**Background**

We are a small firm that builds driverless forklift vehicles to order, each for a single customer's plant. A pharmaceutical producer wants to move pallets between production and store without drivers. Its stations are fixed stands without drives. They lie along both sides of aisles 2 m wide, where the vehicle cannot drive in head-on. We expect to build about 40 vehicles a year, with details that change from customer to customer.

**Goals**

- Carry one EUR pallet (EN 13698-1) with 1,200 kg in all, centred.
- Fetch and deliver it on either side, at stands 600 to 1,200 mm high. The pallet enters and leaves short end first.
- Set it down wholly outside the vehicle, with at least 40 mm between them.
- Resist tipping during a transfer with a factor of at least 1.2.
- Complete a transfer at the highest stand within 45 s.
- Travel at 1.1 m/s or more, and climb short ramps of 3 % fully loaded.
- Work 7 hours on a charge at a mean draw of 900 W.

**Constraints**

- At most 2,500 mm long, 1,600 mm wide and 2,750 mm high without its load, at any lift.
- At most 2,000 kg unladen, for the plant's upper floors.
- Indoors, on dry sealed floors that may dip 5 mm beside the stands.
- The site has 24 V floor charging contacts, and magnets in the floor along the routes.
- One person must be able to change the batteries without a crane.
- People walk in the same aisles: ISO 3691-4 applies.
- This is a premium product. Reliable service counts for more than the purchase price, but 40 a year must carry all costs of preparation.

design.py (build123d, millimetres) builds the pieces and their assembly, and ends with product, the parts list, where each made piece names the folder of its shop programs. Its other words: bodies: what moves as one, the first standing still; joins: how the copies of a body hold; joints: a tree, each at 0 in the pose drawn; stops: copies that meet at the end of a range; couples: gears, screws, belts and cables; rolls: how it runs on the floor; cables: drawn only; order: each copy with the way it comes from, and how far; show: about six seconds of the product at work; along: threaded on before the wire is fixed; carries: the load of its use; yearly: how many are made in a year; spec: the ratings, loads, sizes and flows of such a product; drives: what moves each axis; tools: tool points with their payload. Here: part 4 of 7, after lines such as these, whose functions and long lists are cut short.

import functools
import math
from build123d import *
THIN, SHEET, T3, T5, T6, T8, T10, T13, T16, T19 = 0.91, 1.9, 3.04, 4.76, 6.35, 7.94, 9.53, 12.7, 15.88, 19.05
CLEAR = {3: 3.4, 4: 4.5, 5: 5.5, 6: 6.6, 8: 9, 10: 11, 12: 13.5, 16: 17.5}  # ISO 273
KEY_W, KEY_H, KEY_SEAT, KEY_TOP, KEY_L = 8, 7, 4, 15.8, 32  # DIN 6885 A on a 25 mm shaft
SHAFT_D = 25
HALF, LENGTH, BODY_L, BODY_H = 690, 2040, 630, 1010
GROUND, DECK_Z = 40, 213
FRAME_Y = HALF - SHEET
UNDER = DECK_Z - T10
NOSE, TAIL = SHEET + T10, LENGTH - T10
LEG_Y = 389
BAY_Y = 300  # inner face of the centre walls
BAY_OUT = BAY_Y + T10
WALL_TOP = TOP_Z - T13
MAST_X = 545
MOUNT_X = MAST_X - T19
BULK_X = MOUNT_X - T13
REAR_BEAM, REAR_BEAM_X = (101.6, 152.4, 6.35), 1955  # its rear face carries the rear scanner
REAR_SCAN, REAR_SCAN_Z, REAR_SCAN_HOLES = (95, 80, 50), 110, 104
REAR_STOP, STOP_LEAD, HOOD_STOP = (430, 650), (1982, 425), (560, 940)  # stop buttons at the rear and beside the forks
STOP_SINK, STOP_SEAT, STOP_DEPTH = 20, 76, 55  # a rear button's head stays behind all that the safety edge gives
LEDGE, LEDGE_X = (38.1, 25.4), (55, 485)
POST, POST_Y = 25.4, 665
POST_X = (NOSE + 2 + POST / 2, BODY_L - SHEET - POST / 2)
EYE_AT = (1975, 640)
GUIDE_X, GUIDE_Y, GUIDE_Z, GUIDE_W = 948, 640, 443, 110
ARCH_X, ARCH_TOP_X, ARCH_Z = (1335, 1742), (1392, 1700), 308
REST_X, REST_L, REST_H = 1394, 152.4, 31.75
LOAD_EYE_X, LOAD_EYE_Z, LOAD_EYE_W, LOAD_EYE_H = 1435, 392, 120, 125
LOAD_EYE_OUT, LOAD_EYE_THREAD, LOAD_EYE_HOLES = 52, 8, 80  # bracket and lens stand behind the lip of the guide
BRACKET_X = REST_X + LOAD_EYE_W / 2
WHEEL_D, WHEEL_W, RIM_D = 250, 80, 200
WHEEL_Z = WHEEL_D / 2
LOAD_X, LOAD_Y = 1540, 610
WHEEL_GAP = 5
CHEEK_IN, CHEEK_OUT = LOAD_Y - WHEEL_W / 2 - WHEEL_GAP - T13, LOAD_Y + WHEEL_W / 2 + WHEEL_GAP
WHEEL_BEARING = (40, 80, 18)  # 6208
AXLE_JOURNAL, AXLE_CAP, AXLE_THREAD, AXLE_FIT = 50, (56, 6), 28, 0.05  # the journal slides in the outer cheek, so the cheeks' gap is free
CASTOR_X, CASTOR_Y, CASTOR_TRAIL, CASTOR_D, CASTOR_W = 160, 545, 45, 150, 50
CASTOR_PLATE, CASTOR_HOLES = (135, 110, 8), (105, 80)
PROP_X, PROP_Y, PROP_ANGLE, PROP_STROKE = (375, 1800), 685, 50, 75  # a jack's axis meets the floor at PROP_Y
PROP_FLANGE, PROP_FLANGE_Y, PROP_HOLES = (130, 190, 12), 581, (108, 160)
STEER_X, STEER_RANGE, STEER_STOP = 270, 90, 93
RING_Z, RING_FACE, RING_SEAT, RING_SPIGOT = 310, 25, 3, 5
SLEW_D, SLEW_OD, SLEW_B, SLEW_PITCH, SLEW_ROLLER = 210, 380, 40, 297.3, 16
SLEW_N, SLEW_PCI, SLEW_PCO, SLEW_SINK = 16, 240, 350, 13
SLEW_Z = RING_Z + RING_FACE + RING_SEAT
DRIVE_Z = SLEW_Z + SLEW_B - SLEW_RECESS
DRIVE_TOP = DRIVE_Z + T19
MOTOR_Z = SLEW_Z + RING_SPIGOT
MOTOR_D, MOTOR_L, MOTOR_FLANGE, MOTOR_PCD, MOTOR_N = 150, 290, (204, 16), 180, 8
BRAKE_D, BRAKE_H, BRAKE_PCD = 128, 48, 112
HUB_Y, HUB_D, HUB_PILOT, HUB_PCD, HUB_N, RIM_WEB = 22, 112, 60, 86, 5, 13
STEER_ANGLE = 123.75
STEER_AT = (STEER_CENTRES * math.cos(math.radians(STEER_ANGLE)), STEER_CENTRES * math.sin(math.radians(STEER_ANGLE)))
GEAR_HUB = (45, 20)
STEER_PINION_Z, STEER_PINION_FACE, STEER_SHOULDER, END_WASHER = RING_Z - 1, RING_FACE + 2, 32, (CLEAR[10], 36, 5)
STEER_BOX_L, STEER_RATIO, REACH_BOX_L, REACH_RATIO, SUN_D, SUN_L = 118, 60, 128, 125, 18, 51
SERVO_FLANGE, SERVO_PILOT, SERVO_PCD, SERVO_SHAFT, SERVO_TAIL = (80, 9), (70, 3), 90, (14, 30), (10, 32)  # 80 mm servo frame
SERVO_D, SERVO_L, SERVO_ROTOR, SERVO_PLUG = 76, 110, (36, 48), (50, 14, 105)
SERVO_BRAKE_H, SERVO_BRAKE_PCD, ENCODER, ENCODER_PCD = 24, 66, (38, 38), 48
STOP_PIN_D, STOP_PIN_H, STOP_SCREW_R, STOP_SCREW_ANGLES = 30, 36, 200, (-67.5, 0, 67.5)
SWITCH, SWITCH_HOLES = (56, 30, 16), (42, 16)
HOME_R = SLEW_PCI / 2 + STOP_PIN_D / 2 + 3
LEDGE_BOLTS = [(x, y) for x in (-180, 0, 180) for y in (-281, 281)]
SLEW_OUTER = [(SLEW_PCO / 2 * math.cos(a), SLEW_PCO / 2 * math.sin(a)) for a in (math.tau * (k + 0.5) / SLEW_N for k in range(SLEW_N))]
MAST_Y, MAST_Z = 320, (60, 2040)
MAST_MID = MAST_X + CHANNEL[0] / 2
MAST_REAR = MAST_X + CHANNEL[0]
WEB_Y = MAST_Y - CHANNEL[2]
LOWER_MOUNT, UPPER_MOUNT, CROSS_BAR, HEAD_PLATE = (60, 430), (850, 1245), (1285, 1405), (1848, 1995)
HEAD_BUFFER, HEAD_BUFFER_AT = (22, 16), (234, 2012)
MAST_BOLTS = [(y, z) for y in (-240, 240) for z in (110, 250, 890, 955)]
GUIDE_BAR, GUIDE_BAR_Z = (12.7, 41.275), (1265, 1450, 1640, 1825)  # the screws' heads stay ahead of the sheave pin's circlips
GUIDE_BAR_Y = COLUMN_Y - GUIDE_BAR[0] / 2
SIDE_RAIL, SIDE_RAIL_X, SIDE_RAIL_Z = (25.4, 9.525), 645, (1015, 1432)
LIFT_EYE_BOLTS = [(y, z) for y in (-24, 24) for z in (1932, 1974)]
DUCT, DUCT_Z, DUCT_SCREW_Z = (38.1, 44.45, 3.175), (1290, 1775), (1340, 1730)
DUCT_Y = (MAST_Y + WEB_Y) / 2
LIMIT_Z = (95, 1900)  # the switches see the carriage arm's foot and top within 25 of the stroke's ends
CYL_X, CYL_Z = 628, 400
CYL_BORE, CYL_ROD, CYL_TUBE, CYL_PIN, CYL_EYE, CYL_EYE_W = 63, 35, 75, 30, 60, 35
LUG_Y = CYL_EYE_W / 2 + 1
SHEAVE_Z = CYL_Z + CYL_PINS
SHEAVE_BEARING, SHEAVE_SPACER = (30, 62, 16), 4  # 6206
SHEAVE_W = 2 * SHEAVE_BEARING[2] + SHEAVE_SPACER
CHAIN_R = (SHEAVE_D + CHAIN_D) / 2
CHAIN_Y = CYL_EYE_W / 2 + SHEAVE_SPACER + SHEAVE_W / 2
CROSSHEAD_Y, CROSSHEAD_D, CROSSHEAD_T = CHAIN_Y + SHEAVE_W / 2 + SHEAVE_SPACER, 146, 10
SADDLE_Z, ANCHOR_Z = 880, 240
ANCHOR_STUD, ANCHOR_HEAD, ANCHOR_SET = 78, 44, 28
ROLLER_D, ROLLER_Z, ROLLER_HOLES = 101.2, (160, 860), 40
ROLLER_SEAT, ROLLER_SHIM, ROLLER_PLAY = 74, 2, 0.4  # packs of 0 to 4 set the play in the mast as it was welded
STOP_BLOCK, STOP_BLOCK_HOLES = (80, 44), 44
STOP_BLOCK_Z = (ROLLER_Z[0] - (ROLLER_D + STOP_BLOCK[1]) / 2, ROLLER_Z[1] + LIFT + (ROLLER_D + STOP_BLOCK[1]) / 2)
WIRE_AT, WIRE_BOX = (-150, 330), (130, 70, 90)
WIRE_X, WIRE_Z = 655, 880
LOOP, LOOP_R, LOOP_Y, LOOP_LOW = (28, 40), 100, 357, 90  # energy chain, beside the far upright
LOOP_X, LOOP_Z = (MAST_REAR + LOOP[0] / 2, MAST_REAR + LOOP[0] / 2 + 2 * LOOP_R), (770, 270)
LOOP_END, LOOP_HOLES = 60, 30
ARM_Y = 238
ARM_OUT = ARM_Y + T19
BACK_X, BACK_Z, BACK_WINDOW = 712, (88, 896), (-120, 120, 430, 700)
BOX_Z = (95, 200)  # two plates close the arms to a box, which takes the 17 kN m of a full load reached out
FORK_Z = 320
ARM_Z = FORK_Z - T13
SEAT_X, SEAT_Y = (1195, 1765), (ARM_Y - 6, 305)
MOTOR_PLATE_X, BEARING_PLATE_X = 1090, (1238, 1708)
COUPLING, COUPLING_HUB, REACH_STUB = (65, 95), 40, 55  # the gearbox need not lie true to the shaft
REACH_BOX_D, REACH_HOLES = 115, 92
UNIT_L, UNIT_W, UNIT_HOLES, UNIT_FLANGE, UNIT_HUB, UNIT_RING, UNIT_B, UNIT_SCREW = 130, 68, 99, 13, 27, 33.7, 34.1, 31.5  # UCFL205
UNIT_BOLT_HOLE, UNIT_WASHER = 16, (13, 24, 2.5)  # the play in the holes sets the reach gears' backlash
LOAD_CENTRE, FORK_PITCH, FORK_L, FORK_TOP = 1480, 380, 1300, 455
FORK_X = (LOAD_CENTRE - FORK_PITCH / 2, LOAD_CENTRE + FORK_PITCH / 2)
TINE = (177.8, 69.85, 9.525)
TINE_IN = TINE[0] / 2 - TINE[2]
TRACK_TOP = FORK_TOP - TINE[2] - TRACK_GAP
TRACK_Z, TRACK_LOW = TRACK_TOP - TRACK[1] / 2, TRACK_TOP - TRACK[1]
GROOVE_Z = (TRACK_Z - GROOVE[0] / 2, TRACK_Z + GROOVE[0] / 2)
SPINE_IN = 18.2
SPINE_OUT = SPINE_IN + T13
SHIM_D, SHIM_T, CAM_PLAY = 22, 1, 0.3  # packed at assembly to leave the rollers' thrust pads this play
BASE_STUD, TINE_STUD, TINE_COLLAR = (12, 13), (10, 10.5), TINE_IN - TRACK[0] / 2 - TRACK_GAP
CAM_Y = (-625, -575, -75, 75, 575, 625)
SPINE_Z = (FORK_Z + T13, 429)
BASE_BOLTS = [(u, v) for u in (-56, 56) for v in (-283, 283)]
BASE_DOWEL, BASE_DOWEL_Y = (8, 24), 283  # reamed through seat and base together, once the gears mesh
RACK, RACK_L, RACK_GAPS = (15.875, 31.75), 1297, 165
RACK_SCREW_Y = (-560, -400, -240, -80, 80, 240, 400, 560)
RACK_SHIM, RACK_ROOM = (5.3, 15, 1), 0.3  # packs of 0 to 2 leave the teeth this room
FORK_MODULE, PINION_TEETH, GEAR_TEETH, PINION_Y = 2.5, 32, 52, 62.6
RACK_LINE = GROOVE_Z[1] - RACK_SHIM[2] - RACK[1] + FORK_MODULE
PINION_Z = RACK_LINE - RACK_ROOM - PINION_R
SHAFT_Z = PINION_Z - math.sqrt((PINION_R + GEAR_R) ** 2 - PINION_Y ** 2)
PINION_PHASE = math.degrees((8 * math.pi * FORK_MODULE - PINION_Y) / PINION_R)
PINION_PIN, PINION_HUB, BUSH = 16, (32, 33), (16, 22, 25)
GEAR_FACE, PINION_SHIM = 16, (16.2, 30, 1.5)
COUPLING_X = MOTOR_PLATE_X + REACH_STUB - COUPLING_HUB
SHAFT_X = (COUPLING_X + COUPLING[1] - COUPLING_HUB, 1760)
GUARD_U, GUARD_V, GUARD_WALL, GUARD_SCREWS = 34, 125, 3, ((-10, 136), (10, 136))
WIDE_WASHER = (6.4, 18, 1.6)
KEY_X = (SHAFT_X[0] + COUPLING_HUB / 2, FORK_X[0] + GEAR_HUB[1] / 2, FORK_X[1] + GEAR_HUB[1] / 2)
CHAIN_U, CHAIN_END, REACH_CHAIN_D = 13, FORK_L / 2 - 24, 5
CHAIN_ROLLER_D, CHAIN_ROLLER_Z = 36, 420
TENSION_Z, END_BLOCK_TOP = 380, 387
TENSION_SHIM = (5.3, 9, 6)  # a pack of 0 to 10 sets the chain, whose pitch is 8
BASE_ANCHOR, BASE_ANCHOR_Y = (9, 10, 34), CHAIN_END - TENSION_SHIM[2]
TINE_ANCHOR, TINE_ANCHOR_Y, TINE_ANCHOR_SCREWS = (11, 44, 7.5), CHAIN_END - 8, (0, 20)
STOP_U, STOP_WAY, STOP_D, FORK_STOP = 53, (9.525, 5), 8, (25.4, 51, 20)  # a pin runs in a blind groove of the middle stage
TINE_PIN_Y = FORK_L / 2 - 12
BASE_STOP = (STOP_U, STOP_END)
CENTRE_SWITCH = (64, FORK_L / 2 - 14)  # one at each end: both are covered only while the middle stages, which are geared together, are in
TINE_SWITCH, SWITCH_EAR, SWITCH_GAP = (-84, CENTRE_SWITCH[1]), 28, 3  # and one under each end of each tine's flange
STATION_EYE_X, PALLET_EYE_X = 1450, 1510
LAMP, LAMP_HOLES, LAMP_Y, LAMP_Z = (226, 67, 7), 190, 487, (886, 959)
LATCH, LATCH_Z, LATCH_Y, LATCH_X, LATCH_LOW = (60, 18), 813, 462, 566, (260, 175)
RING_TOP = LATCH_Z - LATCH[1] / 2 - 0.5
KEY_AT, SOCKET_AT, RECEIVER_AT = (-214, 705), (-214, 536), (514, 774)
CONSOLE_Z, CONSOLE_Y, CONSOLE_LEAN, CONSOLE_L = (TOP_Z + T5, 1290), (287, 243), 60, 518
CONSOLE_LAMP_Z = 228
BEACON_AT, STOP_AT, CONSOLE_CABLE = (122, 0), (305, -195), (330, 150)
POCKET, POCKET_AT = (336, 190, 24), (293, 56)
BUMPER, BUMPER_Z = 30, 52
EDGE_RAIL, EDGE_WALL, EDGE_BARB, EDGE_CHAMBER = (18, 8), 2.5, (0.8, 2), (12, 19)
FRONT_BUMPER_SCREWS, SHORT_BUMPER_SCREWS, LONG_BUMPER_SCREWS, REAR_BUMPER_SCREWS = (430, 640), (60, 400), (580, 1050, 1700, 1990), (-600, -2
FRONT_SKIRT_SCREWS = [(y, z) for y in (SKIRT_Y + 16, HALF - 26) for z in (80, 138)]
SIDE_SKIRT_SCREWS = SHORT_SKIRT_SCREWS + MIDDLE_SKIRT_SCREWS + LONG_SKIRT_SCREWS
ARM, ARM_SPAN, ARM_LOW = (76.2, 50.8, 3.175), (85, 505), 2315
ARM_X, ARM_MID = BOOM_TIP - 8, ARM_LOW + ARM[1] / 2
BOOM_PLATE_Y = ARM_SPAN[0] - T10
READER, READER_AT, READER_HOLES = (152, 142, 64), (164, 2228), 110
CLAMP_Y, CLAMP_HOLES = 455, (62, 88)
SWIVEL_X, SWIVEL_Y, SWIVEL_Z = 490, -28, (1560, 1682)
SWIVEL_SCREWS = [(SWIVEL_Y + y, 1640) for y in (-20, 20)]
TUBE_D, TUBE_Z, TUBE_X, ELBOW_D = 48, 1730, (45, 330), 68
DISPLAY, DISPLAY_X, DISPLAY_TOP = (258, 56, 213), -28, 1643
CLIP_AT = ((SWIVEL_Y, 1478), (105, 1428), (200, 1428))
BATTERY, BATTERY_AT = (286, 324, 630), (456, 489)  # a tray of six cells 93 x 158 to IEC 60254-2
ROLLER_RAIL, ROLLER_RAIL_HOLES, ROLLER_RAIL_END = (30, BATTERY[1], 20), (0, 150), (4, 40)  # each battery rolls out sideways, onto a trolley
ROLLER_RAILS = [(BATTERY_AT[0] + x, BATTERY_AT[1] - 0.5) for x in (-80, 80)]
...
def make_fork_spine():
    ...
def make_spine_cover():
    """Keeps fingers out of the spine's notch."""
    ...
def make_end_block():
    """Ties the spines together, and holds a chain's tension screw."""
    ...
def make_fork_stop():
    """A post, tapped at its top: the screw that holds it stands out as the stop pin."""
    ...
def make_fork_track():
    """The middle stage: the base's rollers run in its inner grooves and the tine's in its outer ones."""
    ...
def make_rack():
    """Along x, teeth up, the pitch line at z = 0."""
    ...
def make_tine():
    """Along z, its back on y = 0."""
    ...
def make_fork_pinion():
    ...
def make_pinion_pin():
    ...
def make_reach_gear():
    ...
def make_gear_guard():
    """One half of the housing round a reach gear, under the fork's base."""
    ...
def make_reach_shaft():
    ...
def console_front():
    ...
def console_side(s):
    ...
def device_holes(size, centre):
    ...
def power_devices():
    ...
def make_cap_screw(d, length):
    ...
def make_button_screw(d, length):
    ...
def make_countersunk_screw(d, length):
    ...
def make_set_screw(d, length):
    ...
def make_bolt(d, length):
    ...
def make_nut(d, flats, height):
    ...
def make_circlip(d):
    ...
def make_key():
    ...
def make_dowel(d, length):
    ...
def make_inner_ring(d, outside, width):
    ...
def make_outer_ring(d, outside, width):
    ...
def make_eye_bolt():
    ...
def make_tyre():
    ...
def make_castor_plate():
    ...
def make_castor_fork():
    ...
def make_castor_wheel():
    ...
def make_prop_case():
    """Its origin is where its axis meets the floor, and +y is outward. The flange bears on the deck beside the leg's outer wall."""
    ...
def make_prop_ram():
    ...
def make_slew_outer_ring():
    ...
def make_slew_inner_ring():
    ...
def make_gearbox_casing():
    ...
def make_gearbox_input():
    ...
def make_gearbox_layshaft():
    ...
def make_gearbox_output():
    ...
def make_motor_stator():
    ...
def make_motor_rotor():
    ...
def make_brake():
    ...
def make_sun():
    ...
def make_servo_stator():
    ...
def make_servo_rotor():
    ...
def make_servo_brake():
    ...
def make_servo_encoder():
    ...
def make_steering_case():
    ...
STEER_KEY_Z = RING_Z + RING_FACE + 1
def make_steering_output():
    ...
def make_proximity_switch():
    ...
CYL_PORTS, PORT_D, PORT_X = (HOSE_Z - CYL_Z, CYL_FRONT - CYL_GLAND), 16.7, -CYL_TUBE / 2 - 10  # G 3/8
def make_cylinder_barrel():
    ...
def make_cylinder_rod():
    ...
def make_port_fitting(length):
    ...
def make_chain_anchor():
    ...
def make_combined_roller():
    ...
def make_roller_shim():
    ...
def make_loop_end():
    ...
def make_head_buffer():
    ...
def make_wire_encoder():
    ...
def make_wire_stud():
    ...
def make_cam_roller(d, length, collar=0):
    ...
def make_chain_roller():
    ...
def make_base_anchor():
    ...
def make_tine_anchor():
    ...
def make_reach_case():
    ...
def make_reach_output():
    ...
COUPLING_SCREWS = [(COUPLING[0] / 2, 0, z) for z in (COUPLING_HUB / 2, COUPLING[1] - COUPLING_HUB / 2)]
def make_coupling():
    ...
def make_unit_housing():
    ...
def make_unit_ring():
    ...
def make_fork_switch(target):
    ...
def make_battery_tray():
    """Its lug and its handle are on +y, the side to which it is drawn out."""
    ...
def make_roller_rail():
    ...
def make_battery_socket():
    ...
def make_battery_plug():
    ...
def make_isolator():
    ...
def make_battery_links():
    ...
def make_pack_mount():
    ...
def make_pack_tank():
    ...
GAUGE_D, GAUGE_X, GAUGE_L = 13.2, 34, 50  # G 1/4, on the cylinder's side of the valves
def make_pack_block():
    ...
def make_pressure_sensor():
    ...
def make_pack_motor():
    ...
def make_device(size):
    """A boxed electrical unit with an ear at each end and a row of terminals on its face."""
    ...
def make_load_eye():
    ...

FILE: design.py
def clamp_half(thick, hole):
    """Half of the clamp round the boom's arm; z leaves the arm's middle."""
    with BuildPart() as half:
        block(-48, 48, -58, 58, 3, ARM[0] / 2 + thick)
        fillet(half.edges().filter_by(Axis.Z), 10)
        block(-48, 48, -ARM[1] / 2, ARM[1] / 2, 0, ARM[0] / 2, Mode.SUBTRACT)
        for x, y in grid((0, 0), CLAMP_HOLES):
            bore(hole, (x, y, 0), UP, ARM[0])
    return half.part


def make_side_camera():
    with BuildPart() as camera:
        add(clamp_half(16, CLEAR[8]))
        rod(56, (-54, 0, ARM[0] / 2 + 28), AFT, 104)
        block(-48, 48, -20, 20, ARM[0] / 2, ARM[0] / 2 + 28)
        block(-60, 60, -ARM[1] / 2, ARM[1] / 2, 0, ARM[0] / 2, Mode.SUBTRACT)
    return camera.part


def make_camera_clamp():
    return clamp_half(10, 8)


def make_wall_joint():
    low, high = SWIVEL_Z
    with BuildPart() as joint:
        for z, front, wide in ((low, SWIVEL_X + 12, 50), (low + 50, SWIVEL_X - 32, 76), (high, SWIVEL_X - 44, 88)):
            with BuildSketch(Plane.XY.offset(z)) as ring:
                field(front, MAST_X, -wide / 2, wide / 2)
                fillet(ring.vertices().group_by(Axis.X)[0], wide / 2 - 4)
        loft(ruled=True)
        for (x, z), tilt, d in (((SWIVEL_X, high), 0, ELBOW_D + 10), ((SWIVEL_X - 24, high + 28), 35, ELBOW_D + 4), ((SWIVEL_X - 68, TUBE_Z - 2), 75, ELBOW_D), ((SWIVEL_X - 100, TUBE_Z), 90, ELBOW_D)):
            with BuildSketch(Plane(at((x, 0, z), (-math.sin(math.radians(tilt)), 0, math.cos(math.radians(tilt))), FAR))):
                Circle(d / 2)
        loft()
        rod(ELBOW_D, (SWIVEL_X - 100, 0, TUBE_Z), FORE, SWIVEL_X - 100 - TUBE_X[1] + 20)
        rod(ELBOW_D + 13, (SWIVEL_X, 0, high - 1), UP, 4)  # the swivel's ring
        bore(TUBE_D, (TUBE_X[1] + 20, 0, TUBE_Z), FORE, 40)
        for y, z in SWIVEL_SCREWS:
            bore(CLEAR[8], (MAST_X, y - SWIVEL_Y, z), FORE, 12)
            bore(14, (MAST_X - 12, y - SWIVEL_Y, z), FORE, 100)
    return joint.part


def make_arm_tube():
    return make_spacer(TUBE_D - 6, TUBE_D, TUBE_X[1] - TUBE_X[0] + 20)


def make_arm_elbow():
    with BuildPart() as casting:
        for (x, z), tilt in (((DISPLAY_X, DISPLAY_TOP + 6), 0), ((DISPLAY_X + 6, DISPLAY_TOP + 36), 25), ((DISPLAY_X + 36, TUBE_Z - 12), 55), ((TUBE_X[0], TUBE_Z), 90)):
            with BuildSketch(Plane(at((x, 0, z), (math.sin(math.radians(tilt)), 0, math.cos(math.radians(tilt))), FAR))):
                Circle(ELBOW_D / 2 - 2)
        loft()
        rod(ELBOW_D - 4, (TUBE_X[0], 0, TUBE_Z), AFT, 45)
        bore(TUBE_D, (TUBE_X[0], 0, TUBE_Z), AFT, 45)
        with BuildSketch(Plane.XY.offset(DISPLAY_TOP)):
            with Locations((DISPLAY_X, 0)):
                SlotOverall(132, DISPLAY[1])
                Circle(ELBOW_D / 2)
            holes(CLEAR[6], grid((DISPLAY_X, 0), (108, 0)))
        extrude(amount=6)
    return casting.part


DISPLAY_SCREWS = grid((0, -DISPLAY[2] / 2), (DISPLAY[0] - 22, DISPLAY[2] - 30))


def make_display_case():
    with BuildPart() as case:
        Box(*DISPLAY, align=HIGH)
        chamfer(case.edges(), 2)
        for x, y in grid((0, 0), (108, 0)):
            bore(6, (x, y, 0), DOWN, 12)
        for x, z in DISPLAY_SCREWS:
            bore(4, (x, -DISPLAY[1] / 2, z), FAR, 8)
    return case.part


def make_display_back():
    w, d, h = DISPLAY
    with BuildPart() as back:
        block(3 - w / 2, w / 2 - 3, -d / 2, -d / 2 - 3, -7, 7 - h)
        for x, z in DISPLAY_SCREWS:
            bore(CLEAR[4], (x, -d / 2, z), NEAR, 3)
    return back.part


def make_cable_clip():
    with BuildPart() as clip:
        rod(28, (-7, 0, 23), AFT, 14)
        block(-7, 7, -7, 7, 0, 14)
        rod(5, (0, 0, 0), DOWN, 8)
        bore(19, (-7, 0, 23), AFT, 14)
    return clip.part


def make_pallet():
    wide, long, high = PALLET
    runners, rows = ((50 - wide / 2, 100), (0, 145), (wide / 2 - 50, 100)), (72.5 - long / 2, 0, long / 2 - 72.5)
    with BuildPart() as pallet:
        for x, w in runners:
            block(x - w / 2, x + w / 2, -long / 2, long / 2, 0, BOARD_T)
            for y in rows:
                block(x - w / 2, x + w / 2, y - 72.5, y + 72.5, BOARD_T, BOARD_T + BLOCK_H)
        for y in rows:
            block(-wide / 2, wide / 2, y - 72.5, y + 72.5, BOARD_T + BLOCK_H, high - BOARD_T)
        for x, w in ((72.5 - wide / 2, 145), (-163.75, 100), (0, 145), (163.75, 100), (wide / 2 - 72.5, 145)):
            block(x - w / 2, x + w / 2, -long / 2, long / 2, high - BOARD_T, high)
        with BuildSketch():
            with Locations(*grid((0, 0), (wide, long))):
                RegularPolygon(PALLET_CORNER, 4)
        extrude(amount=high, mode=Mode.SUBTRACT)
    return pallet.part


# ================================================================ assembly
def copies(piece, places):
    return [place * piece for place in places]


def on(place, points, z=0, way=UP):
    """Places at points of a plate's own plane."""
    return [place * at((a, b, z), way) for a, b in points]


def each_side(points, z, way=UP):
    return [at((x, s * y, z), way) for s in SIDES for x, y in points]


HERE = Location()
STEER = Pos(STEER_X, 0, 0)
STEER_GEAR = STEER * Pos(*STEER_AT, 0)
LOAD_WHEELS = [at((LOAD_X, s * LOAD_Y, WHEEL_Z), (0, s, 0)) for s in SIDES]
CASTORS = each_side([(CASTOR_X, CASTOR_Y)], UNDER)

PROPS = [Pos(x, s * PROP_Y, 0) * Rot(0, 0, 90 - 90 * s) for s in SIDES for x in PROP_X]
CYLINDER = Pos(CYL_X, 0, CYL_Z)
FOOT_PIN, SHEAVE_PIN = at((CYL_X, 0, CYL_Z), FAR), at((CYL_X, 0, SHEAVE_Z), FAR)
SHEAVES = [at((CYL_X, s * CHAIN_Y, SHEAVE_Z), (0, s, 0)) for s in SIDES]
ANCHORS = [Pos(x, s * CHAIN_Y, z) for x, z in ((CYL_X - CHAIN_R, SADDLE_Z), (CYL_X + CHAIN_R, ANCHOR_Z)) for s in SIDES]
ROLLERS = [at((MAST_MID, s * ARM_OUT, z), (0, s, 0)) for s in SIDES for z in ROLLER_Z]
MAST_STOPS = [at((MAST_MID, s * WEB_Y, z), (0, -s, 0)) for z in STOP_BLOCK_Z for s in SIDES]
SWITCHES = [at((STEER_X - HOME_R, 0, DRIVE_TOP), UP, FORE), *[at((MAST_REAR, ARM_OUT + 3, z), AFT) for z in LIMIT_Z]]
WIRE_ENCODER = at((MAST_X, *WIRE_AT), AFT)
FORKS = [Pos(x, 0, 0) for x in FORK_X]
BASES = [fork * Pos(0, 0, FORK_Z) * Rot(0, 0, turn) for fork, turn in zip(FORKS, (0, 180))]  # the tine switches stand clear of the wheel arches
TINE_SWITCHES = [base * Pos(TINE_SWITCH[0], s * TINE_SWITCH[1], 0) for base in BASES for s in SIDES]
HANDS = [fork * Rot(0, 0, turn) for fork in FORKS for turn in (0, 180)]
BASE_SEATS, TINE_SEATS = ([h * at((u, v, TRACK_Z), way) for h in HANDS for v in CAM_Y] for u, way in ((SPINE_OUT, AFT), (TINE_IN, FORE)))
TINE_ANCHORS = [h * Pos(CHAIN_U, TINE_ANCHOR_Y, FORK_TOP) for h in HANDS]
LOOP_ENDS = [at((MAST_REAR, LOOP_Y, LOOP_Z[0]), AFT), at((LOOP_X[1] + LOOP[0] / 2, LOOP_Y, LOOP_Z[1]), FORE, NEAR)]
FORK_EYES = [at((x, s * SEAT_Y[1], FORK_Z), UP, (0, -s, 0)) for x, s in ((STATION_EYE_X, -1), (STATION_EYE_X, 1), (PALLET_EYE_X, -1))]
STEER_PINION, COUPLER = STEER_GEAR * Pos(0, 0, STEER_PINION_Z), at((COUPLING_X, 0, SHAFT_Z), AFT)
PINIONS = [fork * at((0, s * PINION_Y, PINION_Z), AFT) * Rot(0, 0, -s * PINION_PHASE) for fork in FORKS for s in SIDES]
REACH_GEARS = [at((x - GEAR_FACE / 2, 0, SHAFT_Z), AFT) for x in FORK_X]
STEER_BOX, REACH_BOX = STEER_GEAR * Pos(0, 0, DRIVE_TOP) * Rot(0, 0, STEER_ANGLE), at((MOTOR_PLATE_X, 0, SHAFT_Z), FORE)
SERVOS = [STEER_BOX * Pos(0, 0, STEER_BOX_L) * Rot(0, 0, 45), REACH_BOX * Pos(0, 0, REACH_BOX_L)]
ENCODER_Z = (SERVO_L, SERVO_L + SERVO_BRAKE_H)
ENCODERS = [servo * Pos(0, 0, z) for servo, z in zip(SERVOS, ENCODER_Z)] + [STEER * Pos(0, 0, MOTOR_Z + MOTOR_L + BRAKE_H)]
UNITS = [at((BEARING_PLATE_X[0], 0, SHAFT_Z), FORE, NEAR), at((BEARING_PLATE_X[1] + T13, 0, SHAFT_Z), AFT)]
REST_TOP = ARCH_Z + T6 + REST_H
BRACKETS = [Pos(BRACKET_X, s * LOAD_Y, REST_TOP) * Rot(0, 0, 90 + 90 * s) for s in SIDES]
LOAD_EYES = [b * at((LOAD_EYE_X - BRACKET_X, -LOAD_EYE_OUT, LOAD_EYE_Z - REST_TOP), NEAR) for b in BRACKETS]
POWER = at((0, BAY_OUT + T8, 0), FAR, FORE)
CONTROL = at((BULK_X - T8, 0, 0), FORE, NEAR)
JUNCTION_PLACE = at((BULK_X, *JUNCTION[1]), FORE, NEAR)
JACK_BOX = at((BULK_X, *JACK_FUSES[1]), FORE, NEAR)
CARRIAGE_BOX = at((BACK_X + T13, *CARRIAGE_JUNCTION[1]), AFT)
REAR_SCANNER = at((REAR_BEAM_X, 0, REAR_SCAN_Z), AFT)
PACK = Pos(PACK_AT[0], -PACK_AT[1], DECK_Z + MOUNT_H)
GAUGE = PACK * at((GAUGE_X, VALVE_BLOCK[0] / 2, TANK[2] + VALVE_BLOCK[1] / 2), FAR)
BATTERIES = [Pos(BATTERY_AT[0], s * BATTERY_AT[1], BATTERY_Z) * Rot(0, 0, 90 - 90 * s) for s in SIDES]
BATTERY_GUIDES = [b * Pos(s * BATTERY_GUIDE_X, 0, DECK_Z - BATTERY_Z) for b in BATTERIES for s in SIDES]
BATTERY_STOPS, CONNECTORS = each_side([BATTERY_STOP_AT], DECK_Z), each_side([CONNECTOR_AT], RING_TOP)
BATTERY_RAILS = [Pos(x, s * y, DECK_Z) * Rot(0, 0, 90 - 90 * s) for s in SIDES for x, y in ROLLER_RAILS]
ISOLATOR_PLACE = at((ISOLATOR_AT[0], ISOLATOR_Y, ISOLATOR_AT[1]), FAR)
CONSOLE_TOP = Pos(0, 0, CONSOLE_Z[1])
BEACON, STOP_BUTTON = CONSOLE_TOP * Pos(*BEACON_AT, 0), CONSOLE_TOP * Pos(*STOP_AT, 0)
DOCUMENTS = console_side(-1) * Pos(*POCKET_AT, 0)
GROMMET = console_side(1) * Pos(-CONSOLE_CABLE[0], CONSOLE_CABLE[1])
BOOM_SIDE = at((0, BOOM_PLATE_Y, 0), NEAR)
READER_PLACE = BOOM_SIDE * Pos(*READER_AT, 0)
CLAMP = at((ARM_X, CLAMP_Y, ARM_MID), FORE, NEAR)
DISPLAY_PLACE = Pos(DISPLAY_X, SWIVEL_Y, DISPLAY_TOP)


def front(y, z):
    return at((0, y, z), FORE, NEAR)


def in_centre_wall(s, x0, x1, z0, z1):
    return at(((x0 + x1) / 2, s * BAY_OUT, (z0 + z1) / 2), (0, s, 0))


def powered(centre):
    return POWER * Pos(-centre[0], centre[1], 0)


def controlled(centre):
    return CONTROL * Pos(-centre[0], centre[1], 0)


LAMPS = [*[front(s * LAMP_Y, z) for s in SIDES for z in LAMP_Z], console_front() * Pos(0, CONSOLE_LAMP_Z, 0)]
LATCHES = [front(-LATCH_Y, LATCH_Z), at((LATCH_X, -HALF, LATCH_Z), NEAR), at((LATCH_X, HALF, LATCH_Z), FAR, FORE), front(LATCH_Y, LATCH_Z), front(*LATCH_LOW)]
HOOD_BUTTONS, REAR_BUTTONS = ([at((x, s * y, z), AFT) for s in SIDES] for x, (y, z) in ((BODY_L, HOOD_STOP), (TAIL - STOP_SINK, REAR_STOP)))
STOP_BUTTONS = [STOP_BUTTON, *HOOD_BUTTONS, *REAR_BUTTONS]
PANEL_UNITS = [STOP_BUTTON, front(*KEY_AT), front(*SOCKET_AT), front(*RECEIVER_AT), *HOOD_BUTTONS]
FRONT_SKIRTS = [at((SHEET, 0, 0), FORE, NEAR), across(0)]
SIDE_FACES = [at((0, s * HALF, BUMPER_Z), (0, s, 0)) for s in SIDES]
FRONT_FACES = [at((0, 0, BUMPER_Z), FORE, (0, s, 0)) for s in SIDES]
REAR_FACE = at((LENGTH, 0, BUMPER_Z), AFT)
BUMPER_SCREWS = [p for faces, spots in ((FRONT_FACES, FRONT_BUMPER_SCREWS), (SIDE_FACES, SHORT_BUMPER_SCREWS + LONG_BUMPER_SCREWS), ([REAR_FACE], REAR_BUMPER_SCREWS))
                 for face in faces for p in on(face, [(x, 0) for x in spots], EDGE_WALL)]
SKIRT_SCREWS = [*[front(y, z) for y, z in mirrored(FRONT_SKIRT_SCREWS)], *[at((x, s * HALF, z), (0, s, 0)) for s in SIDES for x, z in SIDE_SKIRT_SCREWS]]
POWER_DEVICE_SCREWS = [at((x, BAY_OUT + T8 + 5, z), FAR) for device in power_devices() for x, z in device_holes(*device)]
CONTROL_DEVICE_SCREWS = [at((BULK_X - T8 - 5, y, z), FORE) for device in (CONTROLLER, SAFETY, GYRO, CONVERTER) for y, z in device_holes(*device)]

if __name__ == "__main__":
    assembly = Compound(children=[
        *copies(make_deck(), level(UNDER, T10)),  # Deck
        *copies(make_leg_outer_wall(), along(FRAME_Y - T8, T8)),  # Leg outer wall
        *copies(make_leg_inner_wall(), along(LEG_Y, T8)),  # Leg inner wall
        *copies(make_leg_floor(), level(GROUND, T10)),  # Leg floor
        Pos(0, 0, GROUND) * make_charger_seat(),  # Charger seat-1
        *copies(make_battery_guide(), BATTERY_GUIDES),  # Battery guide
        along(ISOLATOR_Y, T6)[1] * make_isolator_plate(),  # Isolator plate-1
        *copies(make_stop_post(), REAR_BUTTONS),  # Stop post
        across(SHEET) * make_front_plate(),  # Front plate-1
        across(NOSE) * Pos(LATCH_LOW[0], LATCH_LOW[1] - LATCH[1] / 2 - 0.5) * make_latch_keeper(),  # Latch keeper-1
        across(TAIL) * make_rear_plate(),  # Rear plate-1
        at((REAR_BEAM_X - REAR_BEAM[0] / 2, 0, UNDER - REAR_BEAM[1] / 2), NEAR) * make_rear_beam(),  # Rear beam-1
        across(BULK_X) * make_bulkhead(),  # Bulkhead-1
        *copies(make_centre_wall(), along(BAY_Y, T10)),  # Centre wall
        *copies(make_drive_ledge(), each_side([(STEER_X, BAY_Y - LEDGE[0] / 2)], DRIVE_Z - LEDGE[1])),  # Drive ledge
        *copies(make_top_rail(), level(WALL_TOP, T13)),  # Top rail
        *copies(make_corner_post(), each_side([(x, POST_Y) for x in POST_X], DECK_Z)),  # Corner post
        *copies(make_shoulder_ring(), level(RING_TOP - T6, T6)),  # Shoulder ring
        *copies(make_bar_seat(), level(RING_TOP - T6 - T10, T10)),  # Bar seat
        *copies(make_inner_cheek(), along(CHEEK_IN, T13)),  # Inner wheel cheek
        *copies(make_outer_cheek(), along(CHEEK_OUT, T13)),  # Outer wheel cheek
        *copies(make_wheel_arch(), along(CHEEK_IN, CHEEK_OUT + T13 - CHEEK_IN)),  # Wheel arch
        *copies(make_pallet_rest(), each_side([(REST_X + REST_L / 2, LOAD_Y)], ARCH_Z + T6)),  # Pallet rest
        *copies(make_guide_face(), along(GUIDE_Y - GUIDE_W, GUIDE_W)),  # Pallet guide face
        HERE * make_near_guide_side(),  # Near pallet guide side-1
        HERE * make_far_guide_side(),  # Far pallet guide side-1
        *copies(make_eye_bolt(), each_side([EYE_AT], DECK_Z)),  # Eye bolt
        *copies(make_load_eye_bracket(), BRACKETS),  # Pallet sensor bracket
        *copies(make_button_screw(6, 12), [p for b in BRACKETS for p in on(b, grid((0, 0), (LOAD_EYE_HOLES, 0)), T3)]),  # Bracket screw
        *copies(make_load_eye(), LOAD_EYES),  # Pallet sensor
        *copies(make_nut(18, 24, 4), [p * at((0, 0, -T3), DOWN) for p in LOAD_EYES]),  # Pallet sensor nut

        *copies(make_load_hub(), LOAD_WHEELS),  # Load wheel hub
        *copies(make_tyre(), [*LOAD_WHEELS, STEER * at((0, 0, WHEEL_Z), NEAR)]),  # Tyre
        *copies(make_outer_ring(*WHEEL_BEARING), [w * Pos(0, 0, z) for w in LOAD_WHEELS for z in (-WHEEL_W / 2, WHEEL_W / 2 - WHEEL_BEARING[2])]),  # Wheel bearing outer ring
        *copies(make_inner_ring(*WHEEL_BEARING), [w * Pos(0, 0, z) for w in LOAD_WHEELS for z in (-WHEEL_W / 2, WHEEL_W / 2 - WHEEL_BEARING[2])]),  # Wheel bearing inner ring
        *copies(make_wheel_sleeve(), [w * Pos(0, 0, WHEEL_BEARING[2] - WHEEL_W / 2) for w in LOAD_WHEELS]),  # Wheel sleeve
        *copies(make_wheel_spacer(), [w * Pos(0, 0, -WHEEL_W / 2 - WHEEL_GAP) for w in LOAD_WHEELS]),  # Wheel spacer
        *copies(make_load_axle(), [w * at((0, 0, CHEEK_OUT + T13 - LOAD_Y), DOWN) for w in LOAD_WHEELS]),  # Load axle
        *copies(make_axle_cap(), [w * at((0, 0, CHEEK_IN - LOAD_Y), DOWN) for w in LOAD_WHEELS]),  # Axle cap
        *copies(make_bolt(16, 30), [w * at((0, 0, CHEEK_IN - LOAD_Y - AXLE_CAP[1]), DOWN) for w in LOAD_WHEELS]),  # Axle bolt
        *copies(make_castor_plate(), CASTORS),  # Castor plate
        *copies(make_castor_fork(), CASTORS),  # Castor fork
        *copies(make_castor_wheel(), each_side([(CASTOR_X + CASTOR_TRAIL, CASTOR_Y)], CASTOR_D / 2, FAR)),  # Castor wheel
        *copies(make_cap_screw(10, 20), [p for c in CASTORS for p in on(c, grid((0, 0), CASTOR_HOLES), -CASTOR_PLATE[2], DOWN)]),  # Castor screw
        *copies(make_prop_case(), PROPS),  # Floor jack case
        *copies(make_prop_ram(), PROPS),  # Floor jack ram
        *copies(make_cap_screw(8, 20), [p for prop in PROPS for p in on(prop, grid((0, PROP_FLANGE_Y - PROP_Y), PROP_HOLES), UNDER - PROP_FLANGE[2], DOWN)]),  # Floor jack screw

        STEER * Pos(0, 0, DRIVE_Z) * make_drive_plate(),  # Drive plate-1
        *copies(make_cap_screw(12, 40), on(STEER, LEDGE_BOLTS, DRIVE_TOP)),  # Drive plate screw
        STEER * Pos(0, 0, SLEW_Z) * make_slew_outer_ring(),  # Slewing bearing outer ring-1
        STEER * Pos(0, 0, SLEW_Z) * make_slew_inner_ring(),  # Slewing bearing inner ring-1
        *copies(make_cap_screw(12, 40), on(STEER, SLEW_OUTER, SLEW_Z + SLEW_SINK, DOWN)),  # Outer ring screw
        STEER * Pos(0, 0, RING_Z) * make_ring_gear(),  # Steering ring gear-1
        *copies(make_cap_screw(12, 45), on(STEER, bolt_circle(SLEW_PCI, SLEW_N), RING_Z, DOWN)),  # Ring gear screw
        STEER * make_gearbox_casing(),  # Gearbox casing-1
        STEER * make_gearbox_input(),  # Gearbox input pinion-1
        STEER * make_gearbox_layshaft(),  # Gearbox layshaft-1
        STEER * Pos(0, 0, WHEEL_Z) * make_gearbox_output(),  # Gearbox output hub-1
        STEER * Pos(0, 0, MOTOR_Z) * make_motor_stator(),  # Traction motor stator-1
        STEER * Pos(0, 0, MOTOR_Z) * make_motor_rotor(),  # Traction motor rotor-1
        *copies(make_cap_screw(10, 65), on(STEER, bolt_circle(MOTOR_PCD, MOTOR_N, 22.5), MOTOR_Z + MOTOR_FLANGE[1])),  # Motor screw
        STEER * Pos(0, 0, MOTOR_Z + MOTOR_L) * make_brake(),  # Traction brake-1
        *copies(make_cap_screw(6, 60), on(STEER, bolt_circle(BRAKE_PCD, 3), MOTOR_Z + MOTOR_L + BRAKE_H)),  # Brake screw
        STEER * at((0, 0, WHEEL_Z), NEAR) * make_drive_rim(),  # Drive wheel rim-1
        *copies(make_cap_screw(12, 25), on(STEER * at((0, 0, WHEEL_Z), NEAR), bolt_circle(HUB_PCD, HUB_N), RIM_WEB - HUB_Y)),  # Wheel screw
        STEER_BOX * make_steering_case(),  # Steering gearbox casing-1
        STEER_GEAR * Pos(0, 0, DRIVE_TOP) * make_steering_output(),  # Steering gearbox shaft-1
        SERVOS[0] * make_sun(),  # Steering gearbox sun-1
        *copies(make_cap_screw(8, 25), on(STEER, steer_screws(), DRIVE_TOP + 12)),  # Steering gearbox screw
        *copies(make_servo_stator(), SERVOS),  # Servo motor stator
        *copies(make_servo_rotor(), SERVOS),  # Servo motor rotor
        *copies(make_cap_screw(6, 20), [p for servo in SERVOS for p in on(servo, bolt_circle(SERVO_PCD, 4, 45), SERVO_FLANGE[1])]),  # Servo motor screw
        *copies(make_servo_encoder(), ENCODERS),  # Motor encoder
        *copies(make_cap_screw(3, 8), [p for encoder in ENCODERS for p in on(encoder, bolt_circle(ENCODER_PCD, 2), 3)]),  # Motor encoder screw
        STEER_PINION * make_steering_pinion(),  # Steering pinion-1
        STEER_PINION * Pos(0, 0, -END_WASHER[2]) * make_end_washer(),  # Pinion end washer-1
        STEER_PINION * at((0, 0, -END_WASHER[2]), DOWN) * make_cap_screw(10, 25),  # Pinion end screw-1
        *copies(make_key(), [STEER_GEAR * at((SHAFT_D / 2 - KEY_SEAT, 0, STEER_KEY_Z), AFT, UP), *[at((x, SHAFT_D / 2 - KEY_SEAT, SHAFT_Z), FAR) for x in (*KEY_X, COUPLING_X + COUPLING_HUB / 2)]]),  # Key
        *copies(make_set_screw(6, 8), [g * at((SHAFT_D / 2 - KEY_SEAT + KEY_H + 8, 0, face + GEAR_HUB[1] / 2), AFT) for g, face in ((STEER_PINION, STEER_PINION_FACE), *[(g, GEAR_FACE) for g in REACH_GEARS])]),  # Gear set screw
        STEER * Pos(-SLEW_PCI / 2, 0, SLEW_Z + SLEW_B) * make_steering_bush(),  # Steering stop bush-1
        STEER * Pos(-SLEW_PCI / 2, 0, SLEW_Z + SLEW_B + STOP_PIN_H) * make_cap_screw(12, 55),  # Stop bush screw-1
        STEER * Pos(0, 0, DRIVE_TOP) * make_steering_stop(),  # Steering stop-1
        *copies(make_cap_screw(10, 25), on(STEER, [polar(STOP_SCREW_R, a) for a in STOP_SCREW_ANGLES], DRIVE_TOP + T10)),  # Steering stop screw
        *copies(make_proximity_switch(), SWITCHES),  # Proximity switch
        *copies(make_cap_screw(4, 25), [p for s in SWITCHES for p in on(s, grid((SWITCH_HOLES[0], 0), (0, SWITCH_HOLES[1])), SWITCH[2])]),  # Switch screw

        Pos(MAST_MID, -MAST_Y, MAST_Z[0]) * make_near_upright(),  # Near upright-1
        Pos(MAST_MID, MAST_Y, MAST_Z[0]) * Rot(0, 0, 180) * make_far_upright(),  # Far upright-1
        *copies(make_wear_strip(), [at((MAST_MID, s * WEB_Y, 0), (0, -s, 0), (s, 0, 0)) for s in SIDES]),  # Mast wear strip
        across(MAST_REAR - T6) * Pos(0, LOOP_Z[0]) * make_mast_loop_plate(),  # Mast chain plate-1
        across(MOUNT_X) * make_lower_mount(),  # Lower mast mount-1
        across(MOUNT_X) * make_upper_mount(),  # Upper mast mount-1
        across(MOUNT_X) * make_cross_bar(),  # Mast cross bar-1
        across(MOUNT_X) * make_head_plate(),  # Mast head plate-1
        *copies(make_head_buffer(), [at((MOUNT_X, y, z), FORE) for y, z in mirrored([HEAD_BUFFER_AT])]),  # Head buffer
        across(MAST_X) * make_column(),  # Mast column-1
        *copies(make_cylinder_lug(), along(LUG_Y, T19)),  # Cylinder lug
        Pos(0, 0, SADDLE_Z) * make_cylinder_saddle(),  # Cylinder saddle-1
        *copies(make_ring_lug(), along(MAST_Y, T16)),  # Ring lug
        Pos(SIDE_RAIL_X, -MAST_Y - SIDE_RAIL[1] / 2, SIDE_RAIL_Z[0]) * make_side_rail(),  # Mast side rail-1
        along(MAST_Y - T8 - 2, T8)[0] * make_side_tab(),  # Mast side tab-1
        along(MAST_Y, 0)[0] * make_rating_plate(),  # Rating plate-1
        *copies(make_bolt(16, 30), [at((BULK_X, y, z), FORE) for y, z in MAST_BOLTS]),  # Mast bolt
        across(MOUNT_X - T19) * make_lifting_eye(),  # Lifting eye-1
        *copies(make_bolt(12, 35), [at((MOUNT_X - T19, y, z), FORE) for y, z in LIFT_EYE_BOLTS]),  # Lifting eye bolt
        *copies(make_guide_bar(), [across(MAST_X + T10) * Pos(s * GUIDE_BAR_Y, 0) for s in SIDES]),  # Crosshead guide bar
        *copies(make_cap_screw(6, 50), [at((MAST_X + T10 + GUIDE_BAR[1], s * GUIDE_BAR_Y, z), AFT) for s in SIDES for z in GUIDE_BAR_Z]),  # Guide bar screw
        *copies(make_mast_stop(), MAST_STOPS),  # Mast stop
        *copies(make_cap_screw(8, 25), [p for stop in MAST_STOPS for p in on(stop, grid((0, 0), (STOP_BLOCK_HOLES, 0)), T16)]),  # Mast stop screw
        Pos(MAST_X - DUCT[0] / 2, DUCT_Y, DUCT_Z[0]) * make_cable_duct(),  # Cable duct-1
        *copies(make_button_screw(6, 12), [at((MAST_X - DUCT[2], DUCT_Y, z), FORE) for z in DUCT_SCREW_Z]),  # Duct screw
        *copies(make_cable_clip(), [at((MAST_X, *CLIP_AT[0]), FORE, UP), *[at((MOUNT_X + T19 / 2, y, CROSS_BAR[1]), UP, FAR) for y, z in CLIP_AT[1:]]]),  # Cable clip

        CYLINDER * make_cylinder_barrel(),  # Lift cylinder barrel-1
        CYLINDER * make_cylinder_rod(),  # Lift cylinder rod-1
        CYLINDER * at((PORT_X, 0, CYL_PORTS[0]), FORE) * make_port_fitting(30),  # Burst valve-1
        CYLINDER * at((PORT_X, 0, CYL_PORTS[1]), FORE) * make_port_fitting(10),  # Cylinder breather-1
        FOOT_PIN * make_foot_pin(),  # Foot pin-1
        SHEAVE_PIN * make_sheave_pin(),  # Sheave pin-1
        *copies(make_circlip(CYL_PIN), [pin * at((0, 0, s * y), (0, 0, s)) for pin, y in ((FOOT_PIN, LUG_Y + T19 + 0.35), (SHEAVE_PIN, CROSSHEAD_Y + CROSSHEAD_T + 0.25)) for s in SIDES]),  # Large circlip
        *copies(make_sheave(), SHEAVES),  # Sheave
        *copies(make_outer_ring(*SHEAVE_BEARING), [w * Pos(0, 0, z) for w in SHEAVES for z in (-SHEAVE_W / 2, SHEAVE_SPACER / 2)]),  # Sheave bearing outer ring
        *copies(make_inner_ring(*SHEAVE_BEARING), [w * Pos(0, 0, z) for w in SHEAVES for z in (-SHEAVE_W / 2, SHEAVE_SPACER / 2)]),  # Sheave bearing inner ring
        *copies(make_sheave_spacer(), [w * Pos(0, 0, z) for w in SHEAVES for z in (-SHEAVE_W / 2 - SHEAVE_SPACER, -SHEAVE_SPACER / 2, SHEAVE_W / 2)]),  # Sheave spacer
        *copies(make_crosshead_roller(), [Pos(CYL_X, 0, SHEAVE_Z) * p for p in along(CROSSHEAD_Y, CROSSHEAD_T)]),  # Crosshead roller
        *copies(make_chain_anchor(), [a * Pos(0, 0, T19 + ANCHOR_SET) for a in ANCHORS]),  # Chain anchor
        *copies(make_nut(16, 24, 14.8), [a * Pos(0, 0, z) for z in (T19, -14.8) for a in ANCHORS]),  # Anchor nut
        WIRE_ENCODER * make_wire_encoder(),  # Height encoder-1
        *copies(make_cap_screw(6, 16), on(WIRE_ENCODER, grid((0, 0), (0, WIRE_BOX[2] + 20)), 5)),  # Encoder screw

        *copies(make_carriage_arm(), along(ARM_Y, T19)),  # Carriage arm
        across(BACK_X) * make_carriage_back(),  # Carriage back-1
        Pos(0, 0, BACK_Z[1]) * make_carriage_tie(),  # Carriage tie-1
        *copies(make_box_plate(), [Pos(0, 0, z) for z in BOX_Z]),  # Carriage box plate
        *copies(make_carriage_gusset(), [p for z in BOX_Z for p in level(z + T5, T10)]),  # Carriage gusset
        Pos(0, 0, ANCHOR_Z) * make_chain_bracket(),  # Chain bracket-1
        across(MOTOR_PLATE_X) * make_motor_plate(),  # Reach motor plate-1
        *copies(make_bearing_plate(), [across(x) for x in BEARING_PLATE_X]),  # Bearing plate
        *copies(make_fork_seat(), level(ARM_Z, T13)),  # Fork seat
        across(LOOP_X[1] + LOOP[0] / 2) * Pos(0, LOOP_Z[1]) * make_carriage_loop_plate(),  # Carriage chain plate-1
        *copies(make_loop_end(), LOOP_ENDS),  # Energy chain end
        *copies(make_button_screw(5, 10), [p for end in LOOP_ENDS for p in on(end, grid((0, 0), (0, LOOP_HOLES)), 4)]),  # Energy chain screw
        CARRIAGE_BOX * make_device(CARRIAGE_JUNCTION[0]),  # Carriage junction box-1
        *copies(make_cap_screw(5, 12), on(CARRIAGE_BOX, device_holes(CARRIAGE_JUNCTION[0], (0, 0)), 5)),  # Carriage box screw
        *copies(make_proximity_switch(), FORK_EYES),  # Fork sensor
        *copies(make_cap_screw(4, 25), [p for eye in FORK_EYES for p in on(eye, grid((SWITCH_HOLES[0], 0), (0, SWITCH_HOLES[1])), SWITCH[2])]),  # Fork sensor screw
        *copies(make_roller_shim(), ROLLERS),  # Roller shim

        *copies(make_combined_roller(), [r * Pos(0, 0, ROLLER_SHIM) for r in ROLLERS]),  # Combined roller
        *copies(make_cap_screw(10, 35), [p for r in ROLLERS for p in on(r, grid((0, 0), (ROLLER_HOLES, ROLLER_HOLES)), -T19, DOWN)]),  # Roller screw
        at((BACK_X, WIRE_AT[0], WIRE_Z), FORE) * make_wire_stud(),  # Wire stud-1
        REACH_BOX * make_reach_case(),  # Reach gearbox casing-1
        REACH_BOX * make_reach_output(),  # Reach gearbox shaft-1
        COUPLER * make_coupling(),  # Reach coupling-1
        *copies(make_set_screw(6, 16), [COUPLER * at((SHAFT_D / 2 - KEY_SEAT + KEY_H + 16, 0, z), AFT) for x, y, z in COUPLING_SCREWS]),  # Coupling set screw
        SERVOS[1] * make_sun(),  # Reach gearbox sun-1
        *copies(make_cap_screw(8, 25), on(REACH_BOX, grid((0, 0), (REACH_HOLES, REACH_HOLES)), 12)),  # Reach gearbox screw
        SERVOS[1] * Pos(0, 0, SERVO_L) * make_servo_brake(),  # Reach brake-1
        *copies(make_cap_screw(4, 30), on(ENCODERS[1], bolt_circle(SERVO_BRAKE_PCD, 3, 90))),  # Reach brake screw
        at((SHAFT_X[0], 0, SHAFT_Z), FAR) * make_reach_shaft(),  # Reach shaft-1
        *copies(make_reach_gear(), REACH_GEARS),  # Reach gear
        *copies(make_unit_housing(), UNITS),  # Shaft bearing housing
        *copies(make_unit_ring(), UNITS),  # Shaft bearing inner ring
        *copies(make_set_screw(6, 6), [u * at((0, SHAFT_D / 2 + 6, UNIT_SCREW), FAR) for u in UNITS]),  # Bearing set screw
        *copies(make_spacer(*UNIT_WASHER), [p for u in UNITS for p in on(u, grid((0, 0), (UNIT_HOLES, 0)), UNIT_FLANGE)]),  # Shaft bearing washer
        *copies(make_cap_screw(12, 30), [p for u in UNITS for p in on(u, grid((0, 0), (UNIT_HOLES, 0)), UNIT_FLANGE + UNIT_WASHER[2])]),  # Shaft bearing screw

        *copies(make_fork_base(), BASES),  # Fork base
        *copies(make_gear_guard(), HANDS),  # Gear guard
        *copies(make_spacer(*WIDE_WASHER), [p for h in HANDS for p in on(h, GUARD_SCREWS, FORK_Z - 5, DOWN)]),  # Gear guard washer
        *copies(make_cap_screw(6, 16), [p for h in HANDS for p in on(h, GUARD_SCREWS, FORK_Z - 5 - WIDE_WASHER[2], DOWN)]),  # Gear guard screw
        *copies(make_fork_spine(), [h * across(SPINE_IN) for h in HANDS]),  # Fork spine
        *copies(make_cap_screw(12, 25), [p for f in FORKS for p in on(f, BASE_BOLTS, ARM_Z, DOWN)]),  # Fork screw
        *copies(make_dowel(*BASE_DOWEL), [f * Pos(0, s * BASE_DOWEL_Y, FORK_Z - BASE_DOWEL[1] / 2) for f in FORKS for s in SIDES]),  # Fork dowel
        *copies(make_spine_cover(), [h * across(SPINE_OUT) for h in HANDS]),  # Spine cover
        *copies(make_end_block(), [h * at((0, CHAIN_END + T13, 0), NEAR) for h in HANDS]),  # Fork end block
        *copies(make_fork_stop(), [h * Pos(*BASE_STOP, SPINE_Z[0]) for h in HANDS]),  # Fork stop
        *copies(make_cap_screw(STOP_D, 70), [h * at((*BASE_STOP, FORK_Z), DOWN) for h in HANDS]),  # Fork stop screw
        *copies(make_spacer(BASE_STUD[0] + 0.2, SHIM_D, SHIM_T), BASE_SEATS),  # Base roller shim
        *copies(make_cam_roller(*BASE_STUD), [seat * Pos(0, 0, SHIM_T) for seat in BASE_SEATS]),  # Base roller
        *copies(make_spacer(TINE_STUD[0] + 0.2, SHIM_D, SHIM_T), TINE_SEATS),  # Tine roller shim
        *copies(make_cam_roller(*TINE_STUD, TINE_COLLAR), [seat * Pos(0, 0, SHIM_T) for seat in TINE_SEATS]),  # Tine roller
        *copies(make_cap_screw(5, 30), [h * at((CHAIN_U, CHAIN_END + T13, TENSION_Z), FAR) for h in HANDS]),  # Tension screw
        *copies(make_spacer(*TENSION_SHIM), [h * at((CHAIN_U, CHAIN_END, TENSION_Z), NEAR) for h in HANDS]),  # Tension shim
        *copies(make_base_anchor(), [h * at((CHAIN_U, BASE_ANCHOR_Y, TENSION_Z), NEAR) for h in HANDS]),  # Base chain anchor
        *copies(make_fork_pinion(), PINIONS),  # Fork pinion
        *copies(make_spacer(*BUSH), [p * Pos(0, 0, -BUSH[2] / 2) for p in PINIONS]),  # Pinion bush
        *copies(make_spacer(*PINION_SHIM), [p * Pos(0, 0, z) for p in PINIONS for z in (-SPINE_IN, SPINE_IN - PINION_SHIM[2])]),  # Pinion shim
        *copies(make_pinion_pin(), PINIONS),  # Pinion pin
        *copies(make_circlip(PINION_PIN), [p * Pos(0, 0, SPINE_OUT + 0.25) for p in PINIONS]),  # Small circlip
        *copies(make_fork_switch(TRACK_LOW), [FORKS[0] * Pos(CENTRE_SWITCH[0], s * CENTRE_SWITCH[1], FORK_Z) for s in SIDES]),  # Centre switch
        *copies(make_fork_switch(FORK_TOP - TINE[1]), TINE_SWITCHES),  # Tine switch
        *copies(make_fork_track(), FORKS),  # Fork track
        *copies(make_rack(), [f * at((0, 0, RACK_LINE), DOWN, FAR) for f in FORKS]),  # Rack
        *copies(make_spacer(*RACK_SHIM), [f * Pos(0, v, GROOVE_Z[1] - RACK_SHIM[2]) for f in FORKS for v in RACK_SCREW_Y]),  # Rack shim
        *copies(make_countersunk_screw(5, 20), [f * Pos(0, v, TRACK_TOP - 0.1) for f in FORKS for v in RACK_SCREW_Y]),  # Rack screw
        *copies(make_chain_roller(), [h * at((RACK[0] / 2, -CHAIN_END, CHAIN_ROLLER_Z), AFT) for h in HANDS]),  # Chain sprocket
        *copies(make_tine(), [f * at((0, 0, FORK_TOP), FAR) for f in FORKS]),  # Tine
        *copies(make_set_screw(STOP_D, 16), [h * Pos(STOP_U, TINE_PIN_Y, FORK_TOP) for h in HANDS]),  # Tine pin
        *copies(make_tine_anchor(), [a * Pos(0, 0, -TINE[2] - TINE_ANCHOR[2]) for a in TINE_ANCHORS]),  # Tine chain anchor
        *copies(make_countersunk_screw(5, 16), [p for a in TINE_ANCHORS for p in on(a, grid((0, 0), TINE_ANCHOR_SCREWS), -0.1)]),  # Tine anchor screw
        *copies(make_pallet(), [Pos(LOAD_CENTRE, 0, PALLET_Z + k * PALLET[2]) for k in range(PALLET_N)]),  # Pallet

        *copies(make_battery_tray(), BATTERIES),  # Battery
        *copies(make_battery_links(), BATTERIES),  # Battery link cover
        *copies(make_battery_stop(), BATTERY_STOPS),  # Battery stop
        *copies(make_cap_screw(8, 55), [p for stop in BATTERY_STOPS for p in on(stop, grid((0, 0), BATTERY_STOP_HOLES), BATTERY_STOP[2] + BATTERY_LUG)]),  # Battery screw
        *copies(make_battery_bar(), level(RING_TOP - T6, T6)),  # Battery bar
        *copies(make_cap_screw(8, 16), each_side(BATTERY_BAR_SCREWS, RING_TOP)),  # Battery bar screw
        *copies(make_battery_socket(), CONNECTORS),  # Battery socket
        *copies(make_cap_screw(5, 12), [p for c in CONNECTORS for p in on(c, grid((0, 0), CONNECTOR_HOLES), CONNECTOR_FLANGE)]),  # Battery socket screw
        *copies(make_battery_plug(), CONNECTORS),  # Battery plug
        *copies(make_roller_rail(), BATTERY_RAILS),  # Battery roller rail
        *copies(make_button_screw(6, 12), [p for rail in BATTERY_RAILS for p in on(rail, grid((0, 0), ROLLER_RAIL_HOLES), 3)]),  # Roller rail screw
        ISOLATOR_PLACE * make_isolator(),  # Battery isolator-1
        *copies(make_cap_screw(5, 16), on(ISOLATOR_PLACE, grid((0, 0), ISOLATOR_HOLES), T6)),  # Isolator screw
        *copies(make_pack_mount(), on(PACK, grid((0, 0), PACK_MOUNTS), -MOUNT_H)),  # Rubber mount
        PACK * make_pack_tank(),  # Oil tank-1
        PACK * Pos(0, 0, TANK[2]) * make_pack_block(),  # Pump and valve block-1
        PACK * Pos(0, 0, TANK[2] + VALVE_BLOCK[1]) * make_pack_motor(),  # Pump motor-1
        GAUGE * make_pressure_sensor(),  # Load pressure sensor-1
